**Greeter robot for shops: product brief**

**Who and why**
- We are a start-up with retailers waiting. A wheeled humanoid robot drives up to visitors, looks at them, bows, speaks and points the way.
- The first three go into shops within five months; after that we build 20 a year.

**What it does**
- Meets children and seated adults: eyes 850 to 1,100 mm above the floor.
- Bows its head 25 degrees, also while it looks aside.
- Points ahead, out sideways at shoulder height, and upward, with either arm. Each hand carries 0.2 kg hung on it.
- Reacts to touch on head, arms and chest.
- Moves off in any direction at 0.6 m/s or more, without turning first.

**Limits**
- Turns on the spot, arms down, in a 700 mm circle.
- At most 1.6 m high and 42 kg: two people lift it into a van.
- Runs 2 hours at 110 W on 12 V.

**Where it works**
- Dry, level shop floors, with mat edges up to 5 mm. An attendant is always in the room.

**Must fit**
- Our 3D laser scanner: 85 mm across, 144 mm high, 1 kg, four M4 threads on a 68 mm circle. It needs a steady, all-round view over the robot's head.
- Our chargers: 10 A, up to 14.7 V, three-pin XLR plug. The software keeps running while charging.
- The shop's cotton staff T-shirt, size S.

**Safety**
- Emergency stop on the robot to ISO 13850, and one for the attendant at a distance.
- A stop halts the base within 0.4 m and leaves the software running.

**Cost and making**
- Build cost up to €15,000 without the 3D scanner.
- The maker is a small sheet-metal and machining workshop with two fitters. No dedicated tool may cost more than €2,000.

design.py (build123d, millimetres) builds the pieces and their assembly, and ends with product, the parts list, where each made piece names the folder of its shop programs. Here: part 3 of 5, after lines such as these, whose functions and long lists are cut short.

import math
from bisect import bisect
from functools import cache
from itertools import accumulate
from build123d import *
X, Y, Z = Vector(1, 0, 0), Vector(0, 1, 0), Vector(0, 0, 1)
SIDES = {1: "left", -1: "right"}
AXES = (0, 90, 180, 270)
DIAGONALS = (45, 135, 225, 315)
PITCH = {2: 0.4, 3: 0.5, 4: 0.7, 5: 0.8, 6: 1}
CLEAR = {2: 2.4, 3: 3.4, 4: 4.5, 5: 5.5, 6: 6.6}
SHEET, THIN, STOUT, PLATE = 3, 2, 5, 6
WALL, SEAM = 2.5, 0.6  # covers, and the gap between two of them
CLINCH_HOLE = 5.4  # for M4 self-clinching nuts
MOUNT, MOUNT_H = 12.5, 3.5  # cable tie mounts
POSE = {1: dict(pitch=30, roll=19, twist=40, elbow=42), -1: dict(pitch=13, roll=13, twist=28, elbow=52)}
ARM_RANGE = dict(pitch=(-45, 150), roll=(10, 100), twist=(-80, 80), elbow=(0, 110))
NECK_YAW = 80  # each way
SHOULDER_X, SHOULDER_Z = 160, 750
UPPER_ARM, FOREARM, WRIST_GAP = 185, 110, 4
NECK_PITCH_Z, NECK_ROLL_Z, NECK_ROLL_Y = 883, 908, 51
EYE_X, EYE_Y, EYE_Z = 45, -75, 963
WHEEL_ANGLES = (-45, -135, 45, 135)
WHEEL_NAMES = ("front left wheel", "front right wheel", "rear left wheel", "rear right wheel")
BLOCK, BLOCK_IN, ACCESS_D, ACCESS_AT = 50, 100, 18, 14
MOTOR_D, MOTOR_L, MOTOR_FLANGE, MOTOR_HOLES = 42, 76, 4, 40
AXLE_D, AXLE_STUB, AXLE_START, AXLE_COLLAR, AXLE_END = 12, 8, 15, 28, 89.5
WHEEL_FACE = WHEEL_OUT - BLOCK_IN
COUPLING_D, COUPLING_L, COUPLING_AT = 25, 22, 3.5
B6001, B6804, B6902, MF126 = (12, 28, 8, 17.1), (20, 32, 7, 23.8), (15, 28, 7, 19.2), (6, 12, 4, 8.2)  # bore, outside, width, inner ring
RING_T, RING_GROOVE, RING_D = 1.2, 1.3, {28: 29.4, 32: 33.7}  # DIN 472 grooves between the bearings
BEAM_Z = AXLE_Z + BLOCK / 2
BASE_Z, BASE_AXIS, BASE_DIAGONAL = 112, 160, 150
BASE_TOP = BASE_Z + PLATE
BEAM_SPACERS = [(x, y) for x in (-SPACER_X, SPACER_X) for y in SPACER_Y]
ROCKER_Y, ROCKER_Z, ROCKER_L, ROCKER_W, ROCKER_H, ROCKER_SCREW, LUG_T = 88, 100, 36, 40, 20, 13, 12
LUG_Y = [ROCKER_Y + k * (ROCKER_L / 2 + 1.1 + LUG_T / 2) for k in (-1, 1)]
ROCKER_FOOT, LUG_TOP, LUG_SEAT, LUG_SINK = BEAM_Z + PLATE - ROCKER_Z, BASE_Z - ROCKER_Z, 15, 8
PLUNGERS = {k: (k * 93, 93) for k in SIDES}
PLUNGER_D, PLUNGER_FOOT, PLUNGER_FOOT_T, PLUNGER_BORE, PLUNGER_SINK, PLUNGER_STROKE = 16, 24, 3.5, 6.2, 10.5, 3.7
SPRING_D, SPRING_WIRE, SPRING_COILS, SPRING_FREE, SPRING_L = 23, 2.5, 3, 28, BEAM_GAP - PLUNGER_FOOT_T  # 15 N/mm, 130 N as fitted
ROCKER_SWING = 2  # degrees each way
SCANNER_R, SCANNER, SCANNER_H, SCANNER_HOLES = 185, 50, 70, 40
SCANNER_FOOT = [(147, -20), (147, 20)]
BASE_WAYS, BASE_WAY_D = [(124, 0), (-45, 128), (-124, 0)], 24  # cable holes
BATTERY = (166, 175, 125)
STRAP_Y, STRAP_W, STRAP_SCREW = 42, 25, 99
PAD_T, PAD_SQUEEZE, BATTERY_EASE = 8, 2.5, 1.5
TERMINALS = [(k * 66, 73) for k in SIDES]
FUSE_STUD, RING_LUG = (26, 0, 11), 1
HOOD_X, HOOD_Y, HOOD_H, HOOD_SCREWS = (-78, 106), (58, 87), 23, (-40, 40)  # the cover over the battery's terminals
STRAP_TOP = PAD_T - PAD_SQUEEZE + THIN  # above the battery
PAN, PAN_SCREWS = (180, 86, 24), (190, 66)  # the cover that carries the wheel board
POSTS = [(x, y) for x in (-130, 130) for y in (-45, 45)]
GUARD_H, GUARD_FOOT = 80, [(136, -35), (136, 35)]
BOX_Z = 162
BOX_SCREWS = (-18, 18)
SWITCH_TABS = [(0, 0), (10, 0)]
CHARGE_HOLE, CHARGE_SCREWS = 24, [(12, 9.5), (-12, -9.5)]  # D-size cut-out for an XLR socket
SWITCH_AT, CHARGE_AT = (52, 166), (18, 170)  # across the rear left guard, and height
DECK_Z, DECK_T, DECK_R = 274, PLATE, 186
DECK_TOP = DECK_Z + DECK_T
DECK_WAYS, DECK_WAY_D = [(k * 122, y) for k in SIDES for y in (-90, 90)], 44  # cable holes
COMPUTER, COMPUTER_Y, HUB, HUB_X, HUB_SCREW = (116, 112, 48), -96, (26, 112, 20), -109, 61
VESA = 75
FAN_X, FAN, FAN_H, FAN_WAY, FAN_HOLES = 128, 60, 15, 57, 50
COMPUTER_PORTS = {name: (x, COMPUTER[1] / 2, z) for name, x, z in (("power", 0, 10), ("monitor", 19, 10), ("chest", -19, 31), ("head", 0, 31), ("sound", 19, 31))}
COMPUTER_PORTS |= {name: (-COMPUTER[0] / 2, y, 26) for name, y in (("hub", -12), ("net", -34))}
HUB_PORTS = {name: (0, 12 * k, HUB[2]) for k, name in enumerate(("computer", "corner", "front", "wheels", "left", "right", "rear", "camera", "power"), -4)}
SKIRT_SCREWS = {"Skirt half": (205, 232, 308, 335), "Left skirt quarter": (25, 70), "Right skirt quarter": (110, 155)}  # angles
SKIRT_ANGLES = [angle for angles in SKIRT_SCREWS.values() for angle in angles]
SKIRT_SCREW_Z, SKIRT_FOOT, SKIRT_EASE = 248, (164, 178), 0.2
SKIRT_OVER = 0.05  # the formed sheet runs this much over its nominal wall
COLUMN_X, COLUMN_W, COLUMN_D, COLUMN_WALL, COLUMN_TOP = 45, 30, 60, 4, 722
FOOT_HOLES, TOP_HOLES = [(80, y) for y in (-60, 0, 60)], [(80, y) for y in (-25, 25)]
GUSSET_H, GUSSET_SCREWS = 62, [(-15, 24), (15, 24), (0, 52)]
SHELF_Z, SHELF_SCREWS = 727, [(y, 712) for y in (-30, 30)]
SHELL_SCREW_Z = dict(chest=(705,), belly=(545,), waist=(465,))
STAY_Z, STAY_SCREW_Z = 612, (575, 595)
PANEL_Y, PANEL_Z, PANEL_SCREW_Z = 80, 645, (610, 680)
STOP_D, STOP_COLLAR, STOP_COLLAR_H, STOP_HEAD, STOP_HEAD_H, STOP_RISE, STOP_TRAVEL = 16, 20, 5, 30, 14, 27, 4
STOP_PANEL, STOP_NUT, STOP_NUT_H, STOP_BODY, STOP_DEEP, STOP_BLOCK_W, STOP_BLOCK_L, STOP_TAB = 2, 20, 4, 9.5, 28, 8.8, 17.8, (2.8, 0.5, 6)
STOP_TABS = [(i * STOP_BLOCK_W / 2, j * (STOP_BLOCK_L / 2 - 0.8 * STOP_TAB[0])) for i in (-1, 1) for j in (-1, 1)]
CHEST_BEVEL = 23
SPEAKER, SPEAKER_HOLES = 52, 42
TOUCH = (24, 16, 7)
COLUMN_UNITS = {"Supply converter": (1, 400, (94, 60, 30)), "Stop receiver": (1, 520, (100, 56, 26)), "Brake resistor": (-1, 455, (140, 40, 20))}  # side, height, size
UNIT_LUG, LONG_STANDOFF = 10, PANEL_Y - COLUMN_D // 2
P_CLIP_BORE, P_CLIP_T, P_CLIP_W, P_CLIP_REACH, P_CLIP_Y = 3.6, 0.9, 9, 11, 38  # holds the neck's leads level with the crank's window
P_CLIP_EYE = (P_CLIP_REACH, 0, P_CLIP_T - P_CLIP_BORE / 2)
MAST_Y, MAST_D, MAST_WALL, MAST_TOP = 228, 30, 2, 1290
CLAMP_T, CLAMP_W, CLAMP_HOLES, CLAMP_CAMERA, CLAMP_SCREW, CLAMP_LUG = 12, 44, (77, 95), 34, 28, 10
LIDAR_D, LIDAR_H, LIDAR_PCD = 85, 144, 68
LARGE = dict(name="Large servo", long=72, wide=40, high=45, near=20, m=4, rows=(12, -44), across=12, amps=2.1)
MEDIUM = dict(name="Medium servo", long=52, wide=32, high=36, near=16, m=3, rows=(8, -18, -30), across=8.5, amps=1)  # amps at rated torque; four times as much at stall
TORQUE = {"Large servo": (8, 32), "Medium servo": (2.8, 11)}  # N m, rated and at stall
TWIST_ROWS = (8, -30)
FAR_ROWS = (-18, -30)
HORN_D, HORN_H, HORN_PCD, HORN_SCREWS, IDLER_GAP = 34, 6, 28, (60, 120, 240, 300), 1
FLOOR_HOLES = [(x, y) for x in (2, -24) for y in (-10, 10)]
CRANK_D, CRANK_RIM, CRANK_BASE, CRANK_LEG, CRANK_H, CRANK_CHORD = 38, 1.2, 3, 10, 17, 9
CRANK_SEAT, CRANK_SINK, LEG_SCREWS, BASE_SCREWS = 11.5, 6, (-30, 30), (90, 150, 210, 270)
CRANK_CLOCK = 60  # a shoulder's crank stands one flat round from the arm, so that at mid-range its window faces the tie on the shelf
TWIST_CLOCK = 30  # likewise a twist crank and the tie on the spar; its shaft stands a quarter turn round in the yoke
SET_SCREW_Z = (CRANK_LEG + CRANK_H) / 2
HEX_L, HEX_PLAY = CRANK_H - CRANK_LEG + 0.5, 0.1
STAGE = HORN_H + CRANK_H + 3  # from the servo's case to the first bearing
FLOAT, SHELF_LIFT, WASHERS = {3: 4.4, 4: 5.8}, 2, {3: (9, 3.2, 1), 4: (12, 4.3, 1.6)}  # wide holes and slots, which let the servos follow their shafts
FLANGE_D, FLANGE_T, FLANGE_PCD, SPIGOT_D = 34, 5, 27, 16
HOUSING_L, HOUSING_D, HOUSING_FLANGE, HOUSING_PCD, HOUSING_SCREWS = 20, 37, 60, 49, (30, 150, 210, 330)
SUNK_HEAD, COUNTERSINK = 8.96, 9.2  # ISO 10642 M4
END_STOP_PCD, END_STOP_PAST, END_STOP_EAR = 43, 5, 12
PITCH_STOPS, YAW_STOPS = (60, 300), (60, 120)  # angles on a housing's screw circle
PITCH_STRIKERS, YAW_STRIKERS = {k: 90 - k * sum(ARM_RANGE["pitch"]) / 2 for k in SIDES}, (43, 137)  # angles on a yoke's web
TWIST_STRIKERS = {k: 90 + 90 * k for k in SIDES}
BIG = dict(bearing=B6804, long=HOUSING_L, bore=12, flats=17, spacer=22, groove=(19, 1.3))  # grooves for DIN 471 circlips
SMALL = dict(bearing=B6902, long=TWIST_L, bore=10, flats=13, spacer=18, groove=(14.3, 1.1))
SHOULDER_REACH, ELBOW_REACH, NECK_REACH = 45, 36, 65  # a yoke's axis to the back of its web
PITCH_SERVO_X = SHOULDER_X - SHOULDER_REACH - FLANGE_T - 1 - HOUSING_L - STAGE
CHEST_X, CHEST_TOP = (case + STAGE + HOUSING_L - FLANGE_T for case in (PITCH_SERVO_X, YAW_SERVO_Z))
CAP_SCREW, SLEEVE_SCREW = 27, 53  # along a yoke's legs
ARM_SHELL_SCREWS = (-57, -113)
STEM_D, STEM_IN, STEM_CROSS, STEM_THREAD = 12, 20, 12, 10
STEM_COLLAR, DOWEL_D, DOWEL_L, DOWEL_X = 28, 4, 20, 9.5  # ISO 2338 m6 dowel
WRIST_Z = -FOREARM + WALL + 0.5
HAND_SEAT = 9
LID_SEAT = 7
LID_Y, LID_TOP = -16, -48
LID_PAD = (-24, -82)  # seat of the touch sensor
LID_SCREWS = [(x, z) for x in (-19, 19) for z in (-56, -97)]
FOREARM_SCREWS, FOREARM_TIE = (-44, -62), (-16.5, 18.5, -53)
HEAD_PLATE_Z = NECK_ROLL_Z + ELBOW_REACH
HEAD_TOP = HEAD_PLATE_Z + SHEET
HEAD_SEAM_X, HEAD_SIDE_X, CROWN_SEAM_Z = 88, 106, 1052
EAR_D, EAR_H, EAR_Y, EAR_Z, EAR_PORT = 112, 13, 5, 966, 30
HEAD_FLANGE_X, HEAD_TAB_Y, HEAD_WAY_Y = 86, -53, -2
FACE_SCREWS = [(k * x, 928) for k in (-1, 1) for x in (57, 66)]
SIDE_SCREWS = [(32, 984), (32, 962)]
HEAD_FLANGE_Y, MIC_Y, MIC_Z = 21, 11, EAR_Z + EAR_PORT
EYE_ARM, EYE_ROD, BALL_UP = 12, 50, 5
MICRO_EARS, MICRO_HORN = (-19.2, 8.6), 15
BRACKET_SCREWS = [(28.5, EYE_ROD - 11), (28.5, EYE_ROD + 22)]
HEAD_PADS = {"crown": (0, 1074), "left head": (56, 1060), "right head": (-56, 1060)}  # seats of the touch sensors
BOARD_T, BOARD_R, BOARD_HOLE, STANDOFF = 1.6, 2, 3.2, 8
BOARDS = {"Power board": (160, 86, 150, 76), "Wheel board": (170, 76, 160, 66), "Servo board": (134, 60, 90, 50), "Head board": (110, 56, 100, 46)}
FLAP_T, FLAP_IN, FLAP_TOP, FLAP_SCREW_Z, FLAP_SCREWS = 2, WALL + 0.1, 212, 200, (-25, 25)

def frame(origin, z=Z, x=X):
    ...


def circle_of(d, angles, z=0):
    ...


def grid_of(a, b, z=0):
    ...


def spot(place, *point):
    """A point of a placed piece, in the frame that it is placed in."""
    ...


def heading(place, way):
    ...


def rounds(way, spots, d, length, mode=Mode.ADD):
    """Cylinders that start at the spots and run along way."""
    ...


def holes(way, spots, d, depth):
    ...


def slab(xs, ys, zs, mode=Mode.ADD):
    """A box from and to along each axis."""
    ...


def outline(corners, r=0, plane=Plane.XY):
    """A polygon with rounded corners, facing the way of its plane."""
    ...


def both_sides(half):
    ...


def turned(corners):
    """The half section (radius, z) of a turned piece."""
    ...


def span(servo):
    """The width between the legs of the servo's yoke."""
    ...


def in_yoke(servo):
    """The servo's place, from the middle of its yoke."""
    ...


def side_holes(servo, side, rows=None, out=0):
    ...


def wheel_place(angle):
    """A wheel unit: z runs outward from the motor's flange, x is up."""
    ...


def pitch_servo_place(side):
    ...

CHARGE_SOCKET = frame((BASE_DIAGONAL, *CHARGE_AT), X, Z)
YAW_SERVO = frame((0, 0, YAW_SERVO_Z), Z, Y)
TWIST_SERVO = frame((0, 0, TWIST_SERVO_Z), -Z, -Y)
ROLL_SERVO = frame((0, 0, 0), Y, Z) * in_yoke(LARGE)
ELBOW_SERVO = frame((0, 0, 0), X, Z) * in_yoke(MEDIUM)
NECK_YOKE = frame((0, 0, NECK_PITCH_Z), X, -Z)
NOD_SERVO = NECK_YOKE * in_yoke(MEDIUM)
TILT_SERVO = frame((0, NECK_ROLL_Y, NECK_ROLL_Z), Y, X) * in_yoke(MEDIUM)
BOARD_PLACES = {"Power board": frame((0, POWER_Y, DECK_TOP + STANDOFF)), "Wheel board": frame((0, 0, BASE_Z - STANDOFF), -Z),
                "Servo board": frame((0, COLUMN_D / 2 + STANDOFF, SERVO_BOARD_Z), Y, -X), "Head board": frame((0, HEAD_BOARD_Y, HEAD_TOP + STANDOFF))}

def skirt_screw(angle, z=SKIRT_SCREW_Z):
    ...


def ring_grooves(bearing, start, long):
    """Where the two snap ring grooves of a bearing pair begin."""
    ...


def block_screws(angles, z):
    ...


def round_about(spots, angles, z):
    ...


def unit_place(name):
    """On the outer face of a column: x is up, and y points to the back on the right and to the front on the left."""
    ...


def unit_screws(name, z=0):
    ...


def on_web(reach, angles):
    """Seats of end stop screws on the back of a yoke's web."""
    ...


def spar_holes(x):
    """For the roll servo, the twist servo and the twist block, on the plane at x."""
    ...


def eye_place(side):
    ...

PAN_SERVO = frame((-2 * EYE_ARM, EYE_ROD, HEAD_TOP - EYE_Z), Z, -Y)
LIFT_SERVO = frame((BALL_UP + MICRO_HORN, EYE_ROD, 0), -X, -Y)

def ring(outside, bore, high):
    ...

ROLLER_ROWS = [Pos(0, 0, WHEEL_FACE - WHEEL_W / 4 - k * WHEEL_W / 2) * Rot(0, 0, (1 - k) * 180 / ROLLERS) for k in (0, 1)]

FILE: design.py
def make_tie_mount():
    with BuildPart() as mount:
        with BuildSketch():
            RectangleRounded(MOUNT, MOUNT, 1)
        extrude(amount=1.2)
        slab((-3, 3), (-2.5, 2.5), (0, MOUNT_H))
        slab((-1.5, 1.5), (-3, 3), (1.2, 2.5), Mode.SUBTRACT)
    return mount.part


def make_cable_clip():  # drawn shut
    with BuildPart() as clip:
        slab((-P_CLIP_W / 2, P_CLIP_REACH - 1), (-P_CLIP_W / 2, P_CLIP_W / 2), (0, 2 * P_CLIP_T))
        for d, mode in ((P_CLIP_BORE + 2 * P_CLIP_T, Mode.ADD), (P_CLIP_BORE, Mode.SUBTRACT)):
            rounds(Y, [Vector(P_CLIP_EYE) - Y * (P_CLIP_W / 2)], d, P_CLIP_W, mode)
        holes(Z, [(0, 0, 0)], CLEAR[3], 2 * P_CLIP_T)
    return clip.part


def make_battery():
    with BuildPart() as battery:
        with BuildSketch():
            RectangleRounded(*BATTERY[:2], 5)
        extrude(amount=BATTERY[2])
        rounds(Z, [(*p, BATTERY[2]) for p in TERMINALS], 14, 2)
        holes(-Z, [(*p, BATTERY[2] + 2) for p in TERMINALS], 5, 10)
    return battery.part


def make_computer():
    with BuildPart() as computer:
        with BuildSketch():
            RectangleRounded(*COMPUTER[:2], 8)
        extrude(amount=COMPUTER[2])
        with Locations((0, 0, COMPUTER[2])), GridLocations(10, 1, 9, 1):  # cooling fins
            Box(5, COMPUTER[1], 16, mode=Mode.SUBTRACT)
        holes(Z, grid_of(VESA, VESA), 4, 8)
        holes(-Y, [COMPUTER_PORTS["power"], COMPUTER_PORTS["sound"]], 6, 14)  # barrel and jack
        for port, size in (("monitor", (13, 24, 6)), ("chest", (13, 24, 6)), ("head", (13, 24, 6)), ("hub", (24, 13, 6)), ("net", (5, 11.8, 8.3))):  # USB-A and RJ45
            with Locations(COMPUTER_PORTS[port]):
                Box(*size, mode=Mode.SUBTRACT)
    return computer.part


def make_usb_hub():
    with BuildPart() as hub:
        with BuildSketch():
            RectangleRounded(*HUB[:2], 2)
        extrude(amount=HUB[2])
        slab((-10, 10), (-HUB_SCREW - 5, HUB_SCREW + 5), (0, 1))
        holes(Z, [(0, k * HUB_SCREW, 0) for k in SIDES], CLEAR[3], 1)
        with Locations(*list(HUB_PORTS.values())[:-1]):  # USB
            Box(13, 6, 24, mode=Mode.SUBTRACT)
        holes(-Z, [HUB_PORTS["power"]], 6, 10)  # barrel 5.5 x 2.1
    return hub.part


def make_column_unit(name, fins=0):
    """A case with a lug at each end."""
    long, wide, high = COLUMN_UNITS[name][2]
    with BuildPart() as case:
        with BuildSketch():
            RectangleRounded(long, wide, 3)
        extrude(amount=THIN)
        with BuildSketch():
            RectangleRounded(long - 2 * UNIT_LUG, wide, 2)
        extrude(amount=high)
        if fins:
            with Locations((0, 0, high)), GridLocations(1, wide / fins, 1, fins - 1):
                Box(long, wide / fins / 2, high / 2, mode=Mode.SUBTRACT)
        holes(Z, unit_screws(name), CLEAR[4], THIN)
    return case.part


def make_main_switch():  # rocker and housing are drawn as one piece
    with BuildPart() as switch:
        slab((-15.5, 15.5), (-12.5, 12.5), (0, 2))
        slab((-14.1, 14.1), (-10.85, 10.85), (-17, 0))
        extrude(outline([(-12, 2), (12, 2), (12, 7), (0, 4), (-12, 3.5)], plane=Plane.XZ), amount=9.5, both=True)
        extrude(outline(both_sides([(14.8, -THIN - 0.1), (14, -8)]), plane=Plane.XZ), amount=4, both=True)  # snap barbs
        with Locations(*[(*p, -21.5) for p in SWITCH_TABS]):  # 6.3 mm tabs
            Box(0.8, 6.3, 9)
    return switch.part


def make_charge_socket():
    with BuildPart() as socket:
        with BuildSketch():
            RectangleRounded(31, 26, 3.5)
        extrude(amount=THIN)
        rounds(-Z, [(0, 0, 0)], CHARGE_HOLE - 0.4, 19)
        with BuildSketch(Plane.XY.offset(THIN)):  # for the plug's shell and its three pins
            Circle(9.7)
            Circle(7.8, mode=Mode.SUBTRACT)
            with PolarLocations(4, 3, 90, 270):
                Circle(1.2)
        extrude(amount=-14, mode=Mode.SUBTRACT)
        holes(Z, [(*p, 0) for p in CHARGE_SCREWS], CLEAR[3], THIN)
    return socket.part


def make_fan():  # frame and rotor are drawn as one piece
    with BuildPart() as fan:
        with BuildSketch():
            RectangleRounded(FAN, FAN, 4)
            Circle(FAN_WAY / 2, mode=Mode.SUBTRACT)
            Circle(14)
            with PolarLocations(21, 7):
                Rectangle(16, 1.2)
        extrude(amount=FAN_H)
        holes(Z, grid_of(FAN_HOLES, FAN_HOLES), CLEAR[4], FAN_H)
    return fan.part


def make_nut(m, across, high):
    with BuildPart() as nut:
        with BuildSketch():
            RegularPolygon(across / 2, 6, major_radius=False)
            Circle(m / 2, mode=Mode.SUBTRACT)
        extrude(amount=high)
    return nut.part


def make_lock_nut(m, across, high):
    with BuildPart() as nut:
        add(make_nut(m, across, high))
        with Locations((0, 0, high)):
            add(ring(across - 0.5, m, 1.8))
    return nut.part


def make_clinch_nut():
    with BuildPart() as nut:
        revolve(turned([(2, -0.9), (CLINCH_HOLE / 2, -0.9), (CLINCH_HOLE / 2, 0), (3.95, 0), (3.95, 2), (2, 2)]), Axis.Z)
    return nut.part


def make_stop_button_body():
    with BuildPart() as body:
        rounds(Z, [(0, 0, 0)], STOP_COLLAR, STOP_COLLAR_H)
        fillet(body.edges().group_by(Axis.Z)[-1], 1.2)
        rounds(-Z, [(0, 0, 0)], STOP_D, STOP_BODY)
        with Locations((0, 0, STOP_COLLAR_H)):  # the head's stem slides here
            Cylinder(0.41 * STOP_D + 0.15, 2 * STOP_TRAVEL + 2, mode=Mode.SUBTRACT)
    return body.part

def make_stop_button_head():
    with BuildPart() as head:
        rounds(-Z, [(0, 0, STOP_RISE)], STOP_HEAD, STOP_HEAD_H)
        fillet(head.edges().group_by(Axis.Z)[-1], STOP_HEAD_H / 2)
        fillet(head.edges().group_by(Axis.Z)[0], 1.5)
        rounds(Z, [(0, 0, STOP_COLLAR_H - 0.8)], 0.82 * STOP_D, STOP_RISE - STOP_COLLAR_H - 2)
        with BuildSketch(Plane.XY.offset(STOP_RISE)):  # arrows that show the way to turn
            for angle in (0, 120, 240):
                SlotArc(CenterArc((0, 0), 0.19 * STOP_HEAD, angle, 60), 0.035 * STOP_HEAD)
            with PolarLocations(0.19 * STOP_HEAD, 3):
                RegularPolygon(0.07 * STOP_HEAD, 3, rotation=30)
        extrude(amount=-0.7, mode=Mode.SUBTRACT)
    return head.part


def make_stop_button_nut():
    with BuildPart() as nut:
        rounds(-Z, [(0, 0, -STOP_PANEL)], STOP_NUT, STOP_NUT_H)
        holes(-Z, circle_of(STOP_NUT, range(0, 360, 30), -STOP_PANEL), STOP_NUT / 10, STOP_NUT_H)
        holes(-Z, [(0, 0, -STOP_PANEL)], STOP_D, STOP_NUT_H)
    return nut.part


def make_stop_button_contacts():
    with BuildPart() as contacts:
        with BuildSketch(Plane.XY.offset(-STOP_BODY)):  # coupling on the body's end
            RectangleRounded(STOP_COLLAR, STOP_COLLAR, 2)
        extrude(amount=-6)
        with BuildSketch(Plane.XY.offset(-STOP_BODY)), GridLocations(STOP_BLOCK_W, 0, 2, 1):
            Rectangle(STOP_BLOCK_W - 0.3, STOP_BLOCK_L)
        extrude(amount=STOP_BODY - STOP_DEEP)
        with Locations(*[(*p, -STOP_DEEP - STOP_TAB[2] / 2) for p in STOP_TABS]):  # solder tabs
            Box(*STOP_TAB)
    return contacts.part


def make_speaker():
    with BuildPart() as speaker:
        with BuildSketch():
            RectangleRounded(SPEAKER, SPEAKER, 5)
        extrude(amount=THIN)
        revolve(turned([(0, 0), (24, 0), (24, 3), (15, 16), (20, 16), (20, 32), (0, 32)]), Axis.Z)
        revolve(turned([(0, 0), (22, 0), (7, 10), (0, 7)]), Axis.Z, mode=Mode.SUBTRACT)
        holes(Z, grid_of(SPEAKER_HOLES, SPEAKER_HOLES), CLEAR[3], THIN)
    return speaker.part


def make_microphone():
    with BuildPart() as microphone:
        revolve(turned([(0, -SHEET - 1), (4.8, -SHEET - 1), (5.5, -SHEET), (5.1, -SHEET), (5.1, 0), (6.5, 0), (6.5, 2), (0, 2)]), Axis.Z)
    return microphone.part


def make_touch_sensor():
    with BuildPart() as sensor:
        with BuildSketch():
            RectangleRounded(*TOUCH[:2], 1.5)
        extrude(amount=TOUCH[2])
        with Locations((TOUCH[0] / 2, 0, TOUCH[2] / 2)):  # JST XH 3
            Box(10, 10, 5.8, mode=Mode.SUBTRACT)
    return sensor.part


def make_mast_scanner():
    r = LIDAR_D / 2
    with BuildPart() as scanner:
        revolve(turned([(0, 0), (r, 0), (r, 66), (r - 2, 66), (r - 2, 68), (r, 68), (r, LIDAR_H - 3), (r - 3, LIDAR_H), (0, LIDAR_H)]), Axis.Z)
        slab((-22, 22), (-r, -r + 7), (80, LIDAR_H - 14), Mode.SUBTRACT)  # lens window
        holes(Z, circle_of(LIDAR_PCD, DIAGONALS), 4, 8)
    return scanner.part


def make_mast_plug():
    bore = MAST_D - 2 * MAST_WALL
    with BuildPart() as plug:
        rounds(-Z, [(0, 0, 0)], MAST_D, 4)
        chamfer(plug.edges().sort_by(Axis.Z)[0], 1)
        rounds(Z, [(0, 0, 0)], bore - 3, 12)
        rounds(Z, [(0, 0, z) for z in (3, 6, 9)], bore + 0.08, 1)  # gripping ribs
        holes(Z, [(0, 0, 0)], bore - 7, 12)
    return plug.part


def make_mast_camera():
    with BuildPart() as camera:
        with BuildSketch():
            RectangleRounded(46, 24, 9)
        extrude(amount=84)
        rounds(-Y, [(0, -10, 62)], 24, 8)
        holes(Z, [(0, 0, 0)], 6.35, 9)  # 1/4-20 tripod thread
    return camera.part


def make_tripod_screw():
    with BuildPart() as screw:
        rounds(-Z, [(0, 0, 0)], 6.35, 19)
        rounds(Z, [(0, 0, 0)], 9.5, 6.35)
        with BuildSketch(Plane.XY.offset(6.35)):
            RegularPolygon(2.4, 6, major_radius=False)
        extrude(amount=-3, mode=Mode.SUBTRACT)
    return screw.part


# ---------------------------------------------------------------- putting it together

places, bodies, ties, touches, fixed_stops = {}, {"frame": []}, {}, {}, {}
joins, joints, stops, drives, loops, followers, springs, tools, order, harnesses = ([] for _ in range(10))


def fit(piece, place=Location(), body="frame"):
    """Places one more copy, and gives its name."""
    places.setdefault(piece, []).append(place)
    name = f"{piece}-{len(places[piece])}"
    bodies.setdefault(body, []).append(name)
    return name


def place_of(copy):
    piece, _, number = copy.rpartition("-")
    return places[piece][int(number) - 1]


def put(steps, names, way=None, travel=60, **how):
    steps.append({"put": [names] if isinstance(names, str) else list(names), **({"from": way, "travel": travel} if way else {}), **how})
    return names


def put_group(steps, name, group, way=None, travel=60, **how):
    steps.append({"group": name, "steps": group})
    put(steps, "@" + name, way, travel, **how)


def screws(steps, kind, way, seats, place=Location(), body="frame"):
    """Screws whose heads bear at the seats and look along way. In metal they get medium threadlocker, but for terminals and lock nuts."""
    names = [fit(kind, place * Plane(p, z_dir=way).location, body) for p in seats]
    return put(steps, names, heading(place, way), float(kind.rpartition("x")[2]) + 2)


def screws_on_washers(steps, m, long, way, seats, place=Location()):
    put(steps, [fit(f"Washer M{m}", place * Plane(p, z_dir=way).location) for p in seats], heading(place, way), 12)
    screws(steps, f"Button screw M{m}x{long}", way, [Vector(p) + way * WASHERS[m][2] for p in seats], place)


def nuts(steps, kind, way, seats, place=Location(), body="frame"):
    """Nuts that bear at the seats and stand along way."""
    return put(steps, [fit(kind, place * Plane(p, z_dir=way).location, body) for p in seats], heading(place, way), 12)


def clinch(steps, sheet, way, seats, place=Location(), body="frame"):
    join("press", sheet, *nuts(steps, "Clinch nut", way, seats, place, body))


def join(how, first, *others):
    joins.extend([first, other, how] for other in others)


def hinge(name, on, moves, place, axis=Z, **more):
    joints.append({"name": name, "type": "hinge", "on": on, "moves": moves, "at": place.position, "axis": heading(place, axis), **more})


def end_stops(joint, ends, moving, fixed):
    """The copies that meet beyond the lower and the upper end of a range."""
    stops.extend({"joint": joint, "at": end + k * END_STOP_PAST, "between": pair} for k, end, *pair in zip((-1, 1), ends, moving, fixed))


def thread(m, start, end, male=False, pitch=None):
    return {"male": male, "d": m, "pitch": pitch or PITCH[m], "from": Vector(start), "to": Vector(end)}


def fit_servo(steps, servo, joint, case_place, horn_place, case_body, horn_body, speed, way=None):
    unit = [fit(servo["name"] + " case", case_place, case_body), fit(servo["name"] + " horn", horn_place, horn_body)]
    rated, peak = TORQUE[servo["name"]]
    drives.append({"joint": joint, "by": unit, "rated": rated, "peak": peak, "speed": speed, "brake": False})
    return put(steps, unit, way)


def fit_snap_rings(steps, bearing, place, start, long, body):
    low, high = ring_grooves(bearing, start, long)
    for way, groove in ((-Z, low), (Z, high + RING_GROOVE - RING_T)):
        put(steps, fit(f"Snap ring {bearing[1]}", place * Pos(0, 0, groove), body), heading(place, way), 50)


def fit_bearing(steps, kind, place, way, fixed, turning, travel=50):
    """Gives its outer and its inner ring."""
    return put(steps, [fit(f"Bearing {kind} {which}", place, body) for which, body in (("outer", fixed), ("inner", turning))], heading(place, way), travel)


def spindle(joint, stage, kind, size, piece, place, turn, fixed, turning):
    """Built up on the shaft: each bearing is pressed on by its inner ring, and its outer ring slides into the housing with retaining compound."""
    steps, shell, bearing, back = [], [], stage["bearing"], heading(place, -Z)
    shaft = put(steps, fit(f"{size} shaft", turn, turning))
    first = fit_bearing(steps, kind, place * Pos(0, 0, STAGE + stage["long"] - bearing[2]), -Z, fixed, turning)
    put(steps, fit(f"{size} spacer", turn * Pos(0, 0, STAGE + bearing[2]), turning), back)
    housing = put(shell, fit(piece, place * Pos(0, 0, STAGE), fixed))
    fit_snap_rings(shell, bearing, place, STAGE, stage["long"], fixed)
    put_group(steps, joint + " housing", shell, back)
    outer, inner = zip(first, fit_bearing(steps, kind, place * Pos(0, 0, STAGE), -Z, fixed, turning))
    put(steps, fit(f"Shaft circlip {bearing[0]}", turn * frame((0, 0, STAGE), -Z), turning), back, 20)
    join("press", shaft, *inner)
    join("glue", housing, *outer)
    return steps


def servo_with_crank(servo, crank_piece, joint, place, turn, fixed, turning, speed):
    steps = []
    fit_servo(steps, servo, joint, place, turn, fixed, turning, speed)
    put(steps, fit(crank_piece, turn * Pos(0, 0, HORN_H), turning), heading(turn, Z))
    for kind, angles, seat in (("Cap screw M3x16", LEG_SCREWS, CRANK_SEAT), ("Button screw M3x8", BASE_SCREWS, CRANK_BASE)):
        screws(steps, kind, Z, circle_of(HORN_PCD, angles, HORN_H + seat), turn, turning)
        steps[-1]["travel"] = 40
    return steps


def lock_crank(steps, stage, turn, body):
    """The set screw bears on a flat, and takes up the hexagon's play."""
    screws(steps, "Set screw M4x8", -X, [((HEX_PLAY - stage["flats"]) / 2 - 8, 0, HORN_H + SET_SCREW_Z)], turn, body)
    if stage is BIG:
        steps[-1] = {"put": steps[-1]["put"], "path": [heading(turn, -X) * 12, Y * 80]}


def fit_yoke(steps, piece, reach, place, body, striker=None, angles=()):
    """Gives the yoke, and the end stop screws that go into its back beforehand."""
    if striker:
        unit = []
        names = [put(unit, fit(piece, place, body)), *screws(unit, striker, X, on_web(reach, angles), place, body)]
        put_group(steps, f"{body} with end stop", unit, heading(place, -X))
    else:
        names = put(steps, [fit(piece, place, body)], heading(place, -X))
    screws(steps, "Button screw M4x8", -X, [(reach - SHEET, p.X, p.Y) for p in circle_of(FLANGE_PCD, DIAGONALS)], place, body)
    return names


def hang_in_yoke(steps, servo, yoke_copy, yoke_body, case_body):
    """Four screws into the horn; on the other side a flanged bearing and its shoulder screw."""
    place, leg = place_of(yoke_copy), span(servo) / 2 + SHEET
    screws(steps, "Button screw M3x8", Z, circle_of(HORN_PCD, HORN_SCREWS, leg), place, yoke_body)
    back = place * Rot(180, 0, 0)
    seat = back * Pos(0, 0, leg + 0.8 - MF126[2])
    rings = put(steps, [fit("Idler bearing outer", seat, yoke_body), fit("Idler bearing inner", seat, case_body)], heading(back, Z), 8)
    join("press", yoke_copy, rings[0])
    put(steps, fit("Idler screw", back * Pos(0, 0, span(servo) / 2 - IDLER_GAP), case_body), heading(back, Z), 13)


def fit_touch(steps, name, place, on, body="frame"):
    """Self-adhesive. Each lies close under a cover, with no metal between."""
    touches[name] = put(steps, fit("Touch sensor", place, body), heading(place, Z), 20)
    join("glue", on, touches[name])


def fit_mount(steps, name, place, on, body="frame"):
    """The bundle lies along its x."""
    copy = put(steps, fit("Tie mount", place, body), heading(place, Z), 8)
    join("glue", on, copy)
    ties[name] = {"tie": copy, "at": spot(place, 0, 0, MOUNT_H + 3), "along": heading(place, X)}


def fit_board(steps, name, body="frame"):
    place = BOARD_PLACES[name]
    corners = grid_of(*BOARDS[name][2:])
    put(steps, [fit("Board standoff", place * Pos(p - Z * STANDOFF), body) for p in corners], heading(place, Z), 12)
    put(steps, fit(name, place, body), heading(place, Z), 30)
    screws(steps, "Pan screw M3x6", Z, [p + Z * BOARD_T for p in corners], place, body)


def wheel_unit(angle, wheel, fixed):
    """Built up on the axle: each bearing is pressed on by its inner ring, and its outer ring slides into the block. Retaining compound
    holds the outboard one, and the inboard one floats, so the stack loads no ball."""
    steps, shell, place = [], [], wheel_place(angle)
    out = heading(place, Z)
    axle = put(steps, fit("Wheel axle", place, wheel))
    stub_key = put(steps, fit("Stub key", place, wheel), Z, 30)
    first = fit_bearing(steps, "6001", place * Pos(0, 0, AXLE_COLLAR), Z, fixed, wheel, 70)
    put(steps, fit("Bearing spacer", place * Pos(0, 0, AXLE_COLLAR + B6001[2]), wheel), out)
    block = put(shell, fit("Wheel block", place, fixed))
    fit_snap_rings(shell, B6001, place, AXLE_COLLAR, BLOCK - AXLE_COLLAR, fixed)
    put_group(steps, wheel + " block", shell, out, 100)
    outer, inner = zip(first, fit_bearing(steps, "6001", place * Pos(0, 0, BLOCK - B6001[2]), Z, fixed, wheel))
    join("glue", block, outer[1])
    coupling = put(steps, fit("Coupling", place * Pos(0, 0, COUPLING_AT), wheel), -out)
    socket_side = math.copysign(90, math.sin(math.radians(2 * angle)))
    motor = put(steps, [fit("Wheel motor", place * Rot(0, 0, socket_side), fixed), fit("Wheel motor shaft", place, wheel)], -out)
    screws(steps, "Cap screw M4x12", -Z, grid_of(MOTOR_HOLES, MOTOR_HOLES, -MOTOR_FLANGE), place, fixed)
    key = put(steps, fit("Key", place, wheel), Z, 30)
    put(steps, [fit("Omni wheel", place, wheel), *[fit("Omni wheel rollers", place * row, wheel) for row in ROLLER_ROWS]], out)
    put(steps, fit("Wheel washer", place * Pos(0, 0, WHEEL_FACE), wheel), out, 20)
    screws(steps, "Button screw M5x10", Z, [(0, 0, WHEEL_FACE + 1.2)], place, wheel)
    join("press", axle, *inner, key, stub_key)
    join("clamp", coupling, axle, motor[1])
    hinge(wheel, fixed, wheel, place)
    drives.append({"joint": wheel, "by": motor, "rated": 1.5, "peak": 4, "speed": 900, "brake": False})
    return steps


def axle_unit(place, pair, body):
    steps = []
    put(steps, fit("Axle beam", place, body))
    if body == "rocker":
        pivot = frame((0, ROCKER_Y + ROCKER_L / 2, ROCKER_Z), -Y)
        block = put(steps, fit("Rocker block", pivot, body), Z)
        screws(steps, "Cap screw M5x16", -Z, [(k * ROCKER_SCREW, ROCKER_Y, BEAM_Z) for k in SIDES], body=body)
        for k in SIDES:
            join("press", block, put(steps, fit("Rocker bush", frame((0, ROCKER_Y + k * ROCKER_L / 2, ROCKER_Z), Y * k), body), Y * k, 30))
    for angle, wheel in zip(WHEEL_ANGLES[pair], WHEEL_NAMES[pair]):
        put_group(steps, wheel + " unit", wheel_unit(angle, wheel, body), -Z, 80)
    screws(steps, "Cap screw M5x16", Z, block_screws(WHEEL_ANGLES[pair], BEAM_Z + PLATE), body=body)
    return steps


def build_base():
    plate = put(order, fit("Base plate"))
    put(order, [fit("Base grommet", Pos(*p, BASE_Z)) for p in BASE_WAYS], Z, 12)
    fit_mount(order, "under front", frame((-72, -84, BASE_Z), -Z, Vector(-1, 1)), plate)
    # Two preloaded plungers hold the rear axle square; on an uneven floor the robot's weight rocks it against them
    hinge("rocker", "frame", "rocker", Pos(0, ROCKER_Y, ROCKER_Z), Y, range=[-ROCKER_SWING, ROCKER_SWING])
    put(order, [fit("Rocker lug", frame((0, y + LUG_T / 2, ROCKER_Z), -Y)) for y in LUG_Y], -Z)
    screws(order, "Cap screw M4x20", -Z, [(k * ROCKER_SCREW, y, BASE_Z - LUG_SEAT) for k in SIDES for y in LUG_Y])
    order[-1]["travel"] = 40
    for k, at in PLUNGERS.items():
        name, foot, top = f"{SIDES[k]} plunger", Vector(*at, BEAM_Z + PLATE), Vector(*at, BASE_Z)
        spring = put(order, fit("Rocker spring", Pos(top - Z * SPRING_L)), -Z)
        plunger = put(order, fit("Rocker plunger", Pos(foot), name), -Z)
        put(order, fit("Plunger screw", frame(top, -Z)), -Z)
        joints.append({"name": name, "type": "slide", "on": "frame", "moves": name, "at": foot, "axis": Z, "range": [0, PLUNGER_STROKE]})
        stops.append({"joint": "rocker", "at": -k * ROCKER_SWING, "between": ["Axle beam-1", plunger]})
        followers.append({"joint": name, "between": [plunger, "Axle beam-1"], "toward": -1})
        springs.append({"copy": spring, "from": ["frame", top], "to": [name, top - Z * SPRING_L]})
    put_group(order, "rear axle", axle_unit(Location(), slice(2, 4), "rocker"), -Z)
    put(order, fit("Rocker pin", frame((0, LUG_Y[1] + LUG_T / 2, ROCKER_Z), -Y)), Y, 110)
    put(order, fit("Rocker clip", frame((0, LUG_Y[0] - LUG_T / 2 - 0.15, ROCKER_Z), -Y, -X)), X, 14)
    put(order, [fit("Beam spacer", Pos(x, -y, BEAM_Z + PLATE)) for x, y in BEAM_SPACERS], -Z)
    put_group(order, "front axle", axle_unit(Rot(0, 0, 180), slice(0, 2), "frame"), -Z)
    screws(order, "Cap screw M6x35", -Z, [(x, -y, BEAM_Z) for x, y in BEAM_SPACERS])
    # With its plugs pulled, its four screws out and the left scanner off, the wheel board's tray drops and slides out over the motors
    steps, board = [], BOARD_PLACES["Wheel board"]
    put(steps, fit("Wheel board cover", frame((0, 0, BASE_Z), -Z)))
    put(steps, fit("Wheel board", board), Z, 30)
    screws(steps, "Tapping screw 2.9x9.5", -Z, grid_of(*BOARDS["Wheel board"][2:]), board)
    put_group(order, "wheel board", steps, path=[Z * -7.5, X * 280])
    screws(order, "Button screw M3x8", -Z, grid_of(*PAN_SCREWS, BASE_Z - SHEET))
    for angle in AXES:
        steps, turn = [], Rot(0, 0, angle)
        put(steps, fit("Scanner plate", turn))
        put(steps, fit("Floor scanner", turn * Pos(SCANNER_R, 0, BASE_Z - SHEET)), -Z)
        screws(steps, "Button screw M3x8", Z, [(SCANNER_R + k * SCANNER_HOLES / 2, k * SCANNER_HOLES / 2, BASE_Z) for k in SIDES], turn)
        put_group(order, f"floor scanner at {angle}", steps, -Z, 20)
        screws(order, "Button screw M4x8", -Z, [(*p, BASE_Z - SHEET) for p in SCANNER_FOOT], turn)
    # Battery, tray, straps, fuse, leads and terminal cover are changed as one pack, and are parted only on the bench: with the skirt and
    # the front guards off, its plug is pulled from the power board, the four strap screws come out, and it slides out to the front.
    # No other lead crosses its way
    put(order, fit("Battery tray", Pos(0, 0, BASE_TOP)), Z)
    put(order, fit("Battery", Pos(0, 0, BASE_TOP + THIN)), Z)
    for k in SIDES:
        steps = []
        strap = put(steps, fit("Battery strap", Pos(0, k * STRAP_Y, BASE_TOP + THIN)))
        join("glue", strap, put(steps, fit("Battery pad", Pos(0, k * STRAP_Y, BASE_TOP + THIN + BATTERY[2] - PAD_SQUEEZE)), -Z, 140))
        put_group(order, f"{SIDES[k]} strap", steps, Z, 140)
    screws(order, "Cap screw M5x10", Z, grid_of(2 * STRAP_SCREW, 2 * STRAP_Y, BASE_TOP + 2 * THIN))
    put(order, fit("Mast clamp", Pos(0, MAST_Y, BASE_TOP)), Z)
    screws(order, "Cap screw M6x20", Z, [(0, MAST_Y - y, BASE_TOP + CLAMP_T) for y in CLAMP_HOLES])
    for angle, piece in zip(WHEEL_ANGLES, ("Plain guard", "Sensor guard", "Switch guard", "Sensor guard")):
        steps, turn = [], Rot(0, 0, angle)
        guard, out, box = put(steps, fit(piece, turn)), heading(turn, X), turn * Pos(BASE_DIAGONAL, 0, BOX_Z)
        if piece == "Sensor guard":
            put(steps, fit("Interface box", box) if angle > 0 else [fit("Corner scanner", box), fit("Corner scanner head", box * Pos(SCANNER / 2, 0, -19))], out)
            screws(steps, "Button screw M3x8", -X, [(-THIN, y, 0) for y in BOX_SCREWS], box)
        if piece == "Switch guard":
            join("snap", guard, put(steps, fit("Main switch", turn * frame((BASE_DIAGONAL, *SWITCH_AT), X, Z)), out))
            put(steps, fit("Charge socket", turn * CHARGE_SOCKET), out)
            screws(steps, "Pan screw M3x6", Z, [(*p, THIN) for p in CHARGE_SCREWS], turn * CHARGE_SOCKET)
        put_group(order, f"guard at {angle}", steps, Z, 150)
        screws(order, "Button screw M4x8", Z, [(*p, BASE_TOP + THIN) for p in GUARD_FOOT], turn)
    lid = Pos(0, 0, BASE_TOP + THIN + BATTERY[2])
    plus, minus = (spot(lid, *p, 2) for p in TERMINALS)
    put(order, fit("Battery fuse", Pos(plus)), Z)
    screws(order, "Cap screw M5x10", Z, [p + Z * RING_LUG for p in (plus, plus + FUSE_STUD, minus)])
    put(order, fit("Terminal cover", lid), Z)
    screws(order, "Pan screw M3x6", Z, [(x, STRAP_Y, STRAP_TOP + 4) for x in HOOD_SCREWS], lid)
    put(order, [fit("Post", Pos(*p, BASE_TOP)) for p in POSTS], Z, 150)
    screws(order, "Cap screw M6x16", -Z, [(*p, BASE_Z) for p in POSTS])
    steps = []
    deck = put(steps, fit("Deck"))
    put(steps, [fit("Deck grommet", Pos(*p, DECK_Z)) for p in DECK_WAYS], Z, 12)
    put(steps, fit("USB hub", Pos(HUB_X, 0, DECK_TOP)), Z)
    screws(steps, "Pan screw M3x6", Z, [(HUB_X, k * HUB_SCREW, DECK_TOP + 1) for k in SIDES])
    fit_mount(steps, "deck edge", frame((-152, 0, DECK_TOP), Z, Y), deck)
    for k, name in SIDES.items():
        fit_mount(steps, f"{name} deck", frame((k * 92, 136, DECK_TOP), Z, Vector(k * 2, -1)), deck)
    fit_mount(steps, "deck middle", frame((0, 30, DECK_TOP), Z, Y), deck)
    for angle in SKIRT_ANGLES:
        bracket = []
        clinch(bracket, put(bracket, fit("Skirt bracket", Rot(0, 0, angle))), -Z, [(0, 0, -WALL - SKIRT_EASE - SHEET)], skirt_screw(angle))
        put_group(steps, f"skirt bracket at {angle}", bracket, Z)
    screws(steps, "Button screw M4x8", Z, round_about([(r, 0) for r in SKIRT_FOOT], SKIRT_ANGLES, DECK_TOP + SHEET))
    put(steps, fit("Computer", Pos(0, COMPUTER_Y, DECK_TOP)), Z)
    screws(steps, "Cap screw M4x12", -Z, [p + Y * COMPUTER_Y for p in grid_of(VESA, VESA, DECK_Z)])
    put(steps, fit("Fan", Pos(FAN_X, 0, DECK_TOP)), Z)
    screws(steps, "Cap screw M4x20", Z, grid_of(FAN_HOLES, FAN_HOLES, FAN_H), place_of("Fan-1"))
    fit_board(steps, "Power board")
    put_group(order, "deck", steps, Z)
    screws(order, "Cap screw M6x16", Z, [(*p, DECK_TOP) for p in POSTS])


def arm_frames(side):
    """The shoulder, upper arm, elbow yoke and forearm. On the first two x points outward; on the last two -y is where the elbow bends to."""
    pose, flip = POSE[side], 90 - 90 * side
    shoulder = Rot(0, 0, flip) * Pos(SHOULDER_X, 0, SHOULDER_Z) * Rot(-side * pose["pitch"], 0, 0)
    upper = shoulder * Rot(0, -pose["roll"], 0)
    elbow = upper * Pos(0, 0, -UPPER_ARM) * Rot(0, 0, flip - side * pose["twist"])
    return shoulder, upper, elbow, elbow * Rot(-pose["elbow"], 0, 0)


def fit_chest_spindle(steps, joint, body, place, turn, stop_angles):
    put_group(steps, joint + " spindle", spindle(joint, BIG, "6804", "Shoulder", "Bearing housing", place, turn, "frame", body), heading(place, Z))
    screws(steps, "Countersunk screw M4x16", Z, circle_of(HOUSING_PCD, HOUSING_SCREWS, STAGE + HOUSING_L - (COUNTERSINK - SUNK_HEAD) / 2), place)
    fixed_stops[joint] = screws(steps, "Cap screw M4x5", Z, circle_of(HOUSING_PCD, stop_angles, STAGE + HOUSING_L), place)
    for seat in circle_of(HOUSING_PCD, HOUSING_SCREWS, STAGE + HOUSING_L - FLANGE_T - SHEET):
        nut = place * frame(seat, -Z)
        put(steps, fit("Lock nut M4", nut), path=[heading(nut, Z) * 9, Y * math.copysign(60, nut.position.Y)])


def build_trunk():
    steps = []
    hoop = put(steps, fit("Chest hoop"))
    for k, name in SIDES.items():
        joint, body, place, turn = f"{name} shoulder pitch", f"{name} shoulder", pitch_servo_place(k), arm_frames(k)[0] * frame((PITCH_SERVO_X - SHOULDER_X, 0, 0), X, -Z)
        fit_chest_spindle(steps, joint, body, place, turn, PITCH_STOPS[::-k])
        turn *= Rot(0, 0, -k * CRANK_CLOCK)
        put_group(steps, joint + " servo", servo_with_crank(LARGE, "Shoulder crank", joint, place, turn, "frame", body, 90), path=[heading(place, Z) * -12, Y * 120])
        lock_crank(steps, BIG, turn, body)
    unit = []
    shelf = put(unit, fit("Chest shelf"))
    for k in SIDES:
        clinch(unit, shelf, -X * k, [(k * (CHEST_X - 2 * SHEET), *p) for p in SHELF_SCREWS])
        clinch(unit, shelf, Z, [(k * x, y, SHELF_Z + SHEET) for x, y in TOP_HOLES])
    put_group(steps, "shelf", unit, -Z)
    turn = YAW_SERVO * Rot(0, 0, 180)
    put_group(steps, "neck yaw servo", servo_with_crank(MEDIUM, "Shoulder crank", "neck yaw", YAW_SERVO, turn, "frame", "neck", 120), Y, 120)
    fit_chest_spindle(steps, "neck yaw", "neck", YAW_SERVO, turn, YAW_STOPS[::-1])
    lock_crank(steps, BIG, turn, "neck")
    for k, name in SIDES.items():
        fit_mount(steps, f"{name} shelf", frame((k * 76.5, 40, SHELF_Z + SHEET), Z, Y), shelf)
    post = Pos(-P_CLIP_REACH, P_CLIP_Y, SHELF_Z + SHEET)
    put(steps, fit("Panel standoff", post), Z, 8)
    clip = put(steps, fit("Cable clip", post * Pos(0, 0, LONG_STANDOFF)), Y, 20)
    screws(steps, "Pan screw M3x6", Z, [(0, 0, LONG_STANDOFF + 2 * P_CLIP_T)], post)
    ties["neck root"] = {"by": clip, "at": spot(place_of(clip), *P_CLIP_EYE), "along": Y}
    # The servos hang on their shafts. The shelf is drawn up to them in its wide holes, and is tightened in the hoop's slots last
    screws_on_washers(steps, 4, 10, -Z, [spot(pitch_servo_place(k), *p) for k in SIDES for p in side_holes(LARGE, 1, out=SHEET)])
    screws_on_washers(steps, 3, 10, -Z, [(*p, -MEDIUM["high"] - SHEET) for p in FLOOR_HOLES], YAW_SERVO)
    for k in SIDES:
        screws_on_washers(steps, 4, 10, X * k, [(k * CHEST_X, *p) for p in SHELF_SCREWS])
        slope = (X * k + Z).normalized()
        fit_touch(steps, f"{SIDES[k]} shoulder", frame(Vector(k * (CHEST_X - SHEET / 2 - CHEST_BEVEL / 2), 0, CHEST_TOP - SHEET / 2 - CHEST_BEVEL / 2) + slope * (SHEET / 2), slope, Y), hoop)
        put(steps, fit("Top gusset", frame((0, 0, SHELF_Z), -Z, X * k)), -Z)
        screws(steps, "Button screw M4x8", -Z, [(k * x, y, SHELF_Z - SHEET) for x, y in TOP_HOLES])
    face = COLUMN_X + COLUMN_W / 2 + SHEET
    for k in SIDES:
        put(order, fit("Foot gusset", frame((0, 0, DECK_TOP), Z, X * k)), Z)
        screws(order, "Cap screw M6x10", Z, [(k * x, y, DECK_TOP + SHEET) for x, y in FOOT_HOLES])
        put(order, fit("Column", Pos(k * COLUMN_X, 0, 0)), Z, 80)
        screws(order, "Button screw M4x8", X * k, [(k * face, y, DECK_TOP + z) for y, z in GUSSET_SCREWS])
    for name in COLUMN_UNITS:  # the columns are the heat sinks of converter and resistor
        put(order, fit(name, unit_place(name)), heading(unit_place(name), Z), 20)
        screws(order, "Button screw M4x8", Z, unit_screws(name, THIN), unit_place(name))
    fit_board(order, "Servo board")
    put_group(order, "chest", steps, Z, 80)
    for k in SIDES:
        screws(order, "Button screw M4x8", X * k, [(k * face, y, SHELF_Z - z) for y, z in GUSSET_SCREWS])
    stay = put(order, fit("Mast stay"), Y)
    for n, (k, name) in enumerate(SIDES.items(), 1):
        fit_mount(order, f"{name} stay", frame((k * 29, COLUMN_D / 2 + SHEET, 580), Y, Z), stay)
        fit_mount(order, f"{name} front", frame((k * COLUMN_X, -COLUMN_D / 2, 365), -Y), f"Column-{n}")
        for level, z in (("foot", 390), ("column", 485)):
            fit_mount(order, f"{name} {level}", frame((k * (COLUMN_X - COLUMN_W / 2), 22, z), -X * k, Z), f"Column-{n}")
    for level, z in (("foot", 410), ("column", 580)):
        fit_mount(order, f"head {level}", frame((COLUMN_W / 2 - COLUMN_X, 0, z), X, Z), "Column-2")
    fit_mount(order, "column back", frame((COLUMN_X, COLUMN_D / 2, 410), Y, Z), "Column-1")
    fit_mount(order, "column side", frame((-COLUMN_X - COLUMN_W / 2, 0, PANEL_Z), -X, Y), "Column-2")
    screws(order, "Button screw M4x8", Y, [(k * COLUMN_X, COLUMN_D / 2 + SHEET, z) for k in SIDES for z in STAY_SCREW_Z])
    put(order, [fit("Panel standoff", frame((k * COLUMN_X, -COLUMN_D / 2, z), -Y)) for k in SIDES for z in PANEL_SCREW_Z], -Y)
    steps, front = [], frame((0, -PANEL_Y, PANEL_Z), -Y)
    panel = put(steps, fit("Speaker panel", front))
    put(steps, fit("Speaker", front * Rot(180, 0, 0)), Y)
    screws(steps, "Pan screw M3x6", -Z, grid_of(SPEAKER_HOLES, SPEAKER_HOLES, -THIN), front)
    for k in SIDES:
        fit_touch(steps, f"{SIDES[k]} chest", front * frame((k * 38, 12, SHEET), Z, Y), panel)
    put_group(order, "speaker panel", steps, -Y)
    screws(order, "Button screw M3x8", -Y, [(k * COLUMN_X, -PANEL_Y - SHEET, z) for k in SIDES for z in PANEL_SCREW_Z])

def build_arm(side):
    name, pose = SIDES[side], POSE[side]
    shoulder, upper, elbow, fore = frames = arm_frames(side)
    links = ["frame", *(f"{name} {link}" for link in ("shoulder", "upper arm", "elbow yoke", "forearm"))]
    axes = dict(pitch=("shoulder pitch", -X * side), roll=("shoulder roll", -Y), twist=("arm twist", -Z * side), elbow=("elbow", -X))
    ranges = {key: [end - pose[key] for end in ends] for key, ends in ARM_RANGE.items()}
    for k, (key, (joint, axis)) in enumerate(axes.items()):
        hinge(f"{name} {joint}", links[k], links[k + 1], frames[k], axis, range=ranges[key])
    shoulder_yoke, striker = fit_yoke(order, "Shoulder yoke", SHOULDER_REACH, shoulder * frame((0, 0, 0), Y, -X), links[1], "Cap screw M5x8", [PITCH_STRIKERS[side]])
    end_stops(f"{name} shoulder pitch", ranges["pitch"], [striker] * 2, fixed_stops[f"{name} shoulder pitch"])
    fit_mount(order, f"{name} yoke", shoulder * frame((-31.5, span(LARGE) / 2, 8), -Y, Z), shoulder_yoke, links[1])

    twist = upper * TWIST_SERVO
    turn, down = twist * Rot(0, 0, 180 + side * pose["twist"]), heading(twist, Z)
    steps = spindle(f"{name} arm twist", SMALL, "6902", "Twist", "Twist block", twist, turn * Rot(0, 0, 90), links[2], links[3])
    turn *= Rot(0, 0, -TWIST_CLOCK)
    elbow_yoke, striker = fit_yoke(steps, "Short yoke", ELBOW_REACH, elbow * frame((0, 0, 0), X, Z), links[3], "Cap screw M4x5", [TWIST_STRIKERS[side]])
    put_group(steps, f"{name} twist servo", servo_with_crank(MEDIUM, "Twist crank", f"{name} arm twist", twist, turn, links[2], links[3], 120), -down)
    lock_crank(steps, SMALL, turn, links[3])
    spars = []
    for k in (-1, 1):
        across, outside = heading(upper, X * k), k * (LARGE["wide"] / 2 + SHEET)
        put(steps, fit("Spar packer", upper * Pos(min(k * MEDIUM["wide"] / 2, k * LARGE["wide"] / 2), 0, 0), links[2]), across)
        spar = put(steps, fit("Upper arm spar", upper * Pos(min(outside, k * LARGE["wide"] / 2), 0, 0), links[2]), across)
        spars.append(spar)
        if k < 0:
            roll_case, _ = fit_servo(steps, LARGE, f"{name} shoulder roll", upper * ROLL_SERVO, place_of(shoulder_yoke) * in_yoke(LARGE), links[2], links[1], 90, -across)
        for kind, seats in zip(("Button screw M4x8", "Button screw M3x12", "Button screw M3x8"), spar_holes(outside)):
            screws(steps, kind, X * k, seats, upper, links[2])
    end_stops(f"{name} arm twist", ranges["twist"], [striker] * 2, spars[::side])
    fit_mount(steps, f"{name} shoulder top", upper * Pos(0, -3.5, LARGE["near"]), roll_case, links[2])
    fit_mount(steps, f"{name} spar", upper * frame((LARGE["wide"] / 2, -28, -92), -X, Z), spar, links[2])
    fit_touch(steps, links[2], upper * frame((outside, 11, -88), X, Z), spar, links[2])
    put_group(order, links[2], steps, heading(shoulder, X))
    hang_in_yoke(order, LARGE, shoulder_yoke, links[1], links[2])

    steps, wrist = [], fore * frame((0, 0, WRIST_Z), -Z, -X)
    ties[links[4]] = {"tie": put(steps, fit("Forearm spar", fore, links[4])), "at": spot(fore, *FOREARM_TIE), "along": heading(fore, Z)}
    stem = put(steps, fit("Hand stem", wrist, links[4]), heading(fore, -Z))
    join("press", stem, put(steps, fit("Wrist dowel", wrist * Pos(DOWEL_X, 0, -STOUT), links[4]), heading(fore, -Z)))
    screws(steps, "Cap screw M5x12", Z, [(0, 0, WRIST_Z + STOUT)], fore, links[4])
    fit_servo(steps, MEDIUM, f"{name} elbow", fore * ELBOW_SERVO, place_of(elbow_yoke) * in_yoke(MEDIUM), links[4], links[3], 120, heading(fore, -Y))
    screws(steps, "Button screw M3x10", -Y, side_holes(MEDIUM, -1, FAR_ROWS, STOUT), fore * ELBOW_SERVO, links[4])
    put_group(order, links[4], steps, heading(elbow, -Z))
    hang_in_yoke(order, MEDIUM, elbow_yoke, links[3], links[4])


def fit_micro_servo(steps, joint, place, horn_way, screw, horn_body):
    horn = frame(place.position, heading(place, Z), horn_way)
    unit = put(steps, [fit("Micro servo case", place, "head"), fit("Micro servo horn", horn, horn_body)], heading(place, Z), 25)
    screws(steps, screw, Z, [(x, 0, 2.5) for x in MICRO_EARS], place, "head")
    hinge(horn_body, "head", horn_body, place)
    drives.append({"joint": joint, "by": unit, "rated": 0.06, "peak": 0.18, "speed": 200, "brake": False})


def fit_eye_rod(steps, name, place, moved):
    """From the ball on the servo's horn to the ball on what it moves."""
    rear = place * Pos(0, EYE_ROD, 0)
    put(steps, [fit("Eye rod", place, name + " rod"), fit("Ball stud", place, moved), fit("Ball stud", rear, name + " horn")], heading(place, Z), 6)
    joints.append({"name": name + " rod", "type": "ball", "on": name + " horn", "moves": name + " rod", "at": rear.position, "axis": Y})
    loops.append({"between": [name + " rod", moved], "at": place.position, "axis": heading(place, Z), "type": "ball"})


def build_eye(steps, side):
    eye, name = eye_place(side), SIDES[side]
    gimbal, ball = f"{name} gimbal", f"{name} eye"
    hinge(f"{name} eye pan", "head", gimbal, eye, Z, range=[-30, 30])
    hinge(f"{name} eye tilt", gimbal, ball, eye, X, range=[-30, 30])
    put(steps, fit("Eye bracket", eye, "head"), Z)
    screws(steps, "Pan screw M3x6", Z, [(*p, HEAD_TOP - EYE_Z + SHEET) for p in BRACKET_SCREWS], eye, "head")
    fit_micro_servo(steps, f"{name} eye tilt", eye * LIFT_SERVO, Z, "Tapping screw 2.2x8", f"{name} tilt horn")
    put(steps, fit("Eye gimbal", eye, gimbal), Z)
    put(steps, fit("Gimbal screw", eye * Pos(0, 0, HEAD_TOP - EYE_Z), "head"), Z, 30)
    eyeball = put(steps, fit("Eyeball", eye, ball), -Y)
    for k in SIDES:
        join("glue", eyeball, put(steps, fit("Eye pin", eye * frame((k * 17, 0, 0), X * k, Y), ball), X * k, 12))
    join("glue", eyeball, put(steps, fit("Eye camera", eye * frame((0, 0, 0), -Y), ball), -Y, 30))
    fit_eye_rod(steps, f"{name} tilt", eye * frame((0, 0, EYE_ARM), -X, Z), ball)
    fit_micro_servo(steps, f"{name} eye pan", eye * PAN_SERVO, X, "Cap screw M2x6", f"{name} pan horn")
    fit_eye_rod(steps, f"{name} pan", eye * Pos(-EYE_ARM, 0, HEAD_TOP - EYE_Z + MICRO_HORN + BALL_UP), gimbal)


def build_head():
    hinge("neck yaw", "frame", "neck", YAW_SERVO, range=[-NECK_YAW, NECK_YAW])
    hinge("neck pitch", "neck", "neck link", NECK_YOKE, range=[-20, 30])
    hinge("neck roll", "neck link", "head", TILT_SERVO, range=[-20, 20])
    neck_yoke, *strikers = fit_yoke(order, "Neck yoke", NECK_REACH, NECK_YOKE, "neck", "Cap screw M5x8", YAW_STRIKERS[::-1])
    end_stops("neck yaw", (-NECK_YAW, NECK_YAW), strikers, fixed_stops["neck yaw"])
    put(order, fit("Neck sleeve", body="neck"), Z, 100)
    for k in SIDES:
        screws(order, "Pan screw M3x6", X * k, [(k * (span(MEDIUM) / 2 + 2 * SHEET), 0, NECK_PITCH_Z - SLEEVE_SCREW)], body="neck")
    steps = []
    plate = put(steps, fit("Head frame", body="head"))
    clinch(steps, plate, Z, circle_of(FLANGE_PCD, DIAGONALS, HEAD_TOP), Pos(0, NECK_ROLL_Y, 0), "head")
    put(steps, fit("Head grommet", Pos(0, HEAD_WAY_Y, HEAD_PLATE_Z), "head"), Z, 10)
    head_yoke = fit_yoke(steps, "Short yoke", ELBOW_REACH, frame((0, NECK_ROLL_Y, NECK_ROLL_Z), Y, Z), "head")[0]
    fit_servo(steps, MEDIUM, "neck roll", TILT_SERVO, place_of(head_yoke) * in_yoke(MEDIUM), "neck link", "head", 90, -Z)
    hang_in_yoke(steps, MEDIUM, head_yoke, "head", "neck link")
    link = []
    put(link, fit("Neck link", body="neck link"))
    case, _ = fit_servo(link, MEDIUM, "neck pitch", NOD_SERVO, NOD_SERVO, "neck link", "neck", 90, -Y)
    fit_mount(link, "throat", frame((0, -MEDIUM["wide"] / 2, NECK_PITCH_Z + 15), -Y, Z), case, "neck link")
    screws(link, "Button screw M3x10", Y, side_holes(MEDIUM, 1, FAR_ROWS, STOUT), NOD_SERVO, "neck link")
    put_group(steps, "neck link", link, -Z)
    screws(steps, "Button screw M3x10", Y, side_holes(MEDIUM, 1, TWIST_ROWS, STOUT), TILT_SERVO, "neck link")
    for side in SIDES:
        build_eye(steps, side)
        inside = frame((side * (HEAD_FLANGE_X - SHEET), MIC_Y, MIC_Z), -X * side, Y)
        join("press", plate, put(steps, fit("Microphone", inside, "head"), -X * side, 20))
    fit_board(steps, "Head board", "head")
    put_group(order, "head", steps, Z)
    hang_in_yoke(order, MEDIUM, neck_yoke, "neck", "neck link")
    steps = []
    face = put(steps, fit("Face shell", body="head"))
    for name, (x, z) in HEAD_PADS.items():
        fit_touch(steps, name, frame((x, 0, z), -Z, Y), face, "head")
    put_group(order, "face", steps, -Y, 180)
    screws(order, "Tapping screw 2.9x13", Y, [(x, HEAD_TAB_Y + SHEET, z) for x, z in FACE_SCREWS], body="head")


def cover_head():
    put(order, fit("Rear head shell", body="head"), Y, 180)
    for k in SIDES:
        screws(order, "Pan screw M3x6", X * k, [(k * (HEAD_FLANGE_X + SHEET), *p) for p in SIDE_SCREWS], body="head")
        ear = frame((k * HEAD_SIDE_X, EAR_Y, EAR_Z), X * k, Z)
        put(order, fit("Ear", ear, "head"), X * k, 20)
        screws(order, "Tapping screw 2.9x16", Z, [(0, 0, EAR_H - 3)], ear, "head")


def cover_arm(side):
    shoulder, upper, _, fore = arm_frames(side)
    name = SIDES[side]
    put(order, fit("Shoulder cap", shoulder, f"{name} shoulder"), heading(shoulder, Z), 80)
    for k in SIDES:
        screws(order, "Pan screw M3x6", Y * k, [(-CAP_SCREW, k * (span(LARGE) / 2 + 2 * SHEET), 0)], shoulder, f"{name} shoulder")
    for turn in (upper, upper * Rot(0, 0, 180)):
        put(order, fit("Upper arm shell", turn, f"{name} upper arm"), heading(turn, X), 30)
        screws(order, "Pan screw M3x6", X, [(LARGE["wide"] / 2 + 2 * SHEET, 0, z) for z in ARM_SHELL_SCREWS], turn, f"{name} upper arm")
        order[-1]["travel"] = 16
    body, hand = f"{name} forearm", fore * frame((0, 0, -FOREARM - WRIST_GAP), -Z, -X)
    put(order, fit("Forearm shell", fore, body), heading(fore, Y), 45)
    screws(order, "Button screw M3x8", Y, [(0, MEDIUM["wide"] / 2 + STOUT + SHEET, z) for z in FOREARM_SCREWS], fore, body)
    steps = []
    fit_touch(steps, body, fore * frame((0, *LID_PAD), Y, Z), put(steps, fit("Forearm lid", fore, body)), body)
    put_group(order, f"{name} forearm lid", steps, heading(fore, -Y), 20)
    screws(order, "Tapping screw 2.2x13", -Y, [(x, LID_Y - LID_SEAT, z) for x, z in LID_SCREWS], fore, body)
    put(order, fit("Wrist spacer", hand * Pos(0, 0, -WRIST_GAP), body), heading(hand, Z))
    copy = put(order, fit("Hand", hand, body), heading(hand, Z))
    screws(order, "Pan screw M3x12", Y, [(0, HAND_SEAT, STEM_CROSS)], hand, body)
    order[-1]["travel"] = 40
    tools.append({"on": copy, "at": spot(hand, 0, 9, 106), "payload_kg": 0.2})  # an estimate: the arms only gesture


def cover_trunk():
    for (piece, angles), way in zip(SKIRT_SCREWS.items(), (-Y, X, -X)):
        put(order, fit(piece), way, 230)
        for angle in angles:
            screws(order, "Button screw M4x10", Z, [(0, 0, SKIRT_OVER)], skirt_screw(angle))
    for k in SIDES:
        put(order, fit("Side flap", Rot(0, 0, 90 - 90 * k)), path=[Z * -25, X * (k * 70)])
        for angle in FLAP_SCREWS:
            seat = skirt_screw(90 - 90 * k + angle, FLAP_SCREW_Z)
            screws(order, "Button screw M4x10", Z, [(0, 0, SKIRT_OVER)], seat)
            nuts(order, "Lock nut M4", -Z, [(0, 0, -FLAP_IN - FLAP_T)], seat)
    halves = [(f"{level.title()} shell", 90 + 90 * side, side, level) for level in ("waist", "belly") for side in (-1, 1)]
    for piece, turn, side, level in (*halves, ("Chest shell", 0, -1, "chest"), ("Back shell", 0, 1, "chest")):
        put(order, fit(piece, Rot(0, 0, turn)), Y * side, 180)
        screws(order, "Pan screw M4x8", Y * side, [(k * COLUMN_X, side * (COLUMN_D / 2 + 4), z) for k in SIDES for z in SHELL_SCREW_Z[level]])
        order[-1]["travel"] = 100
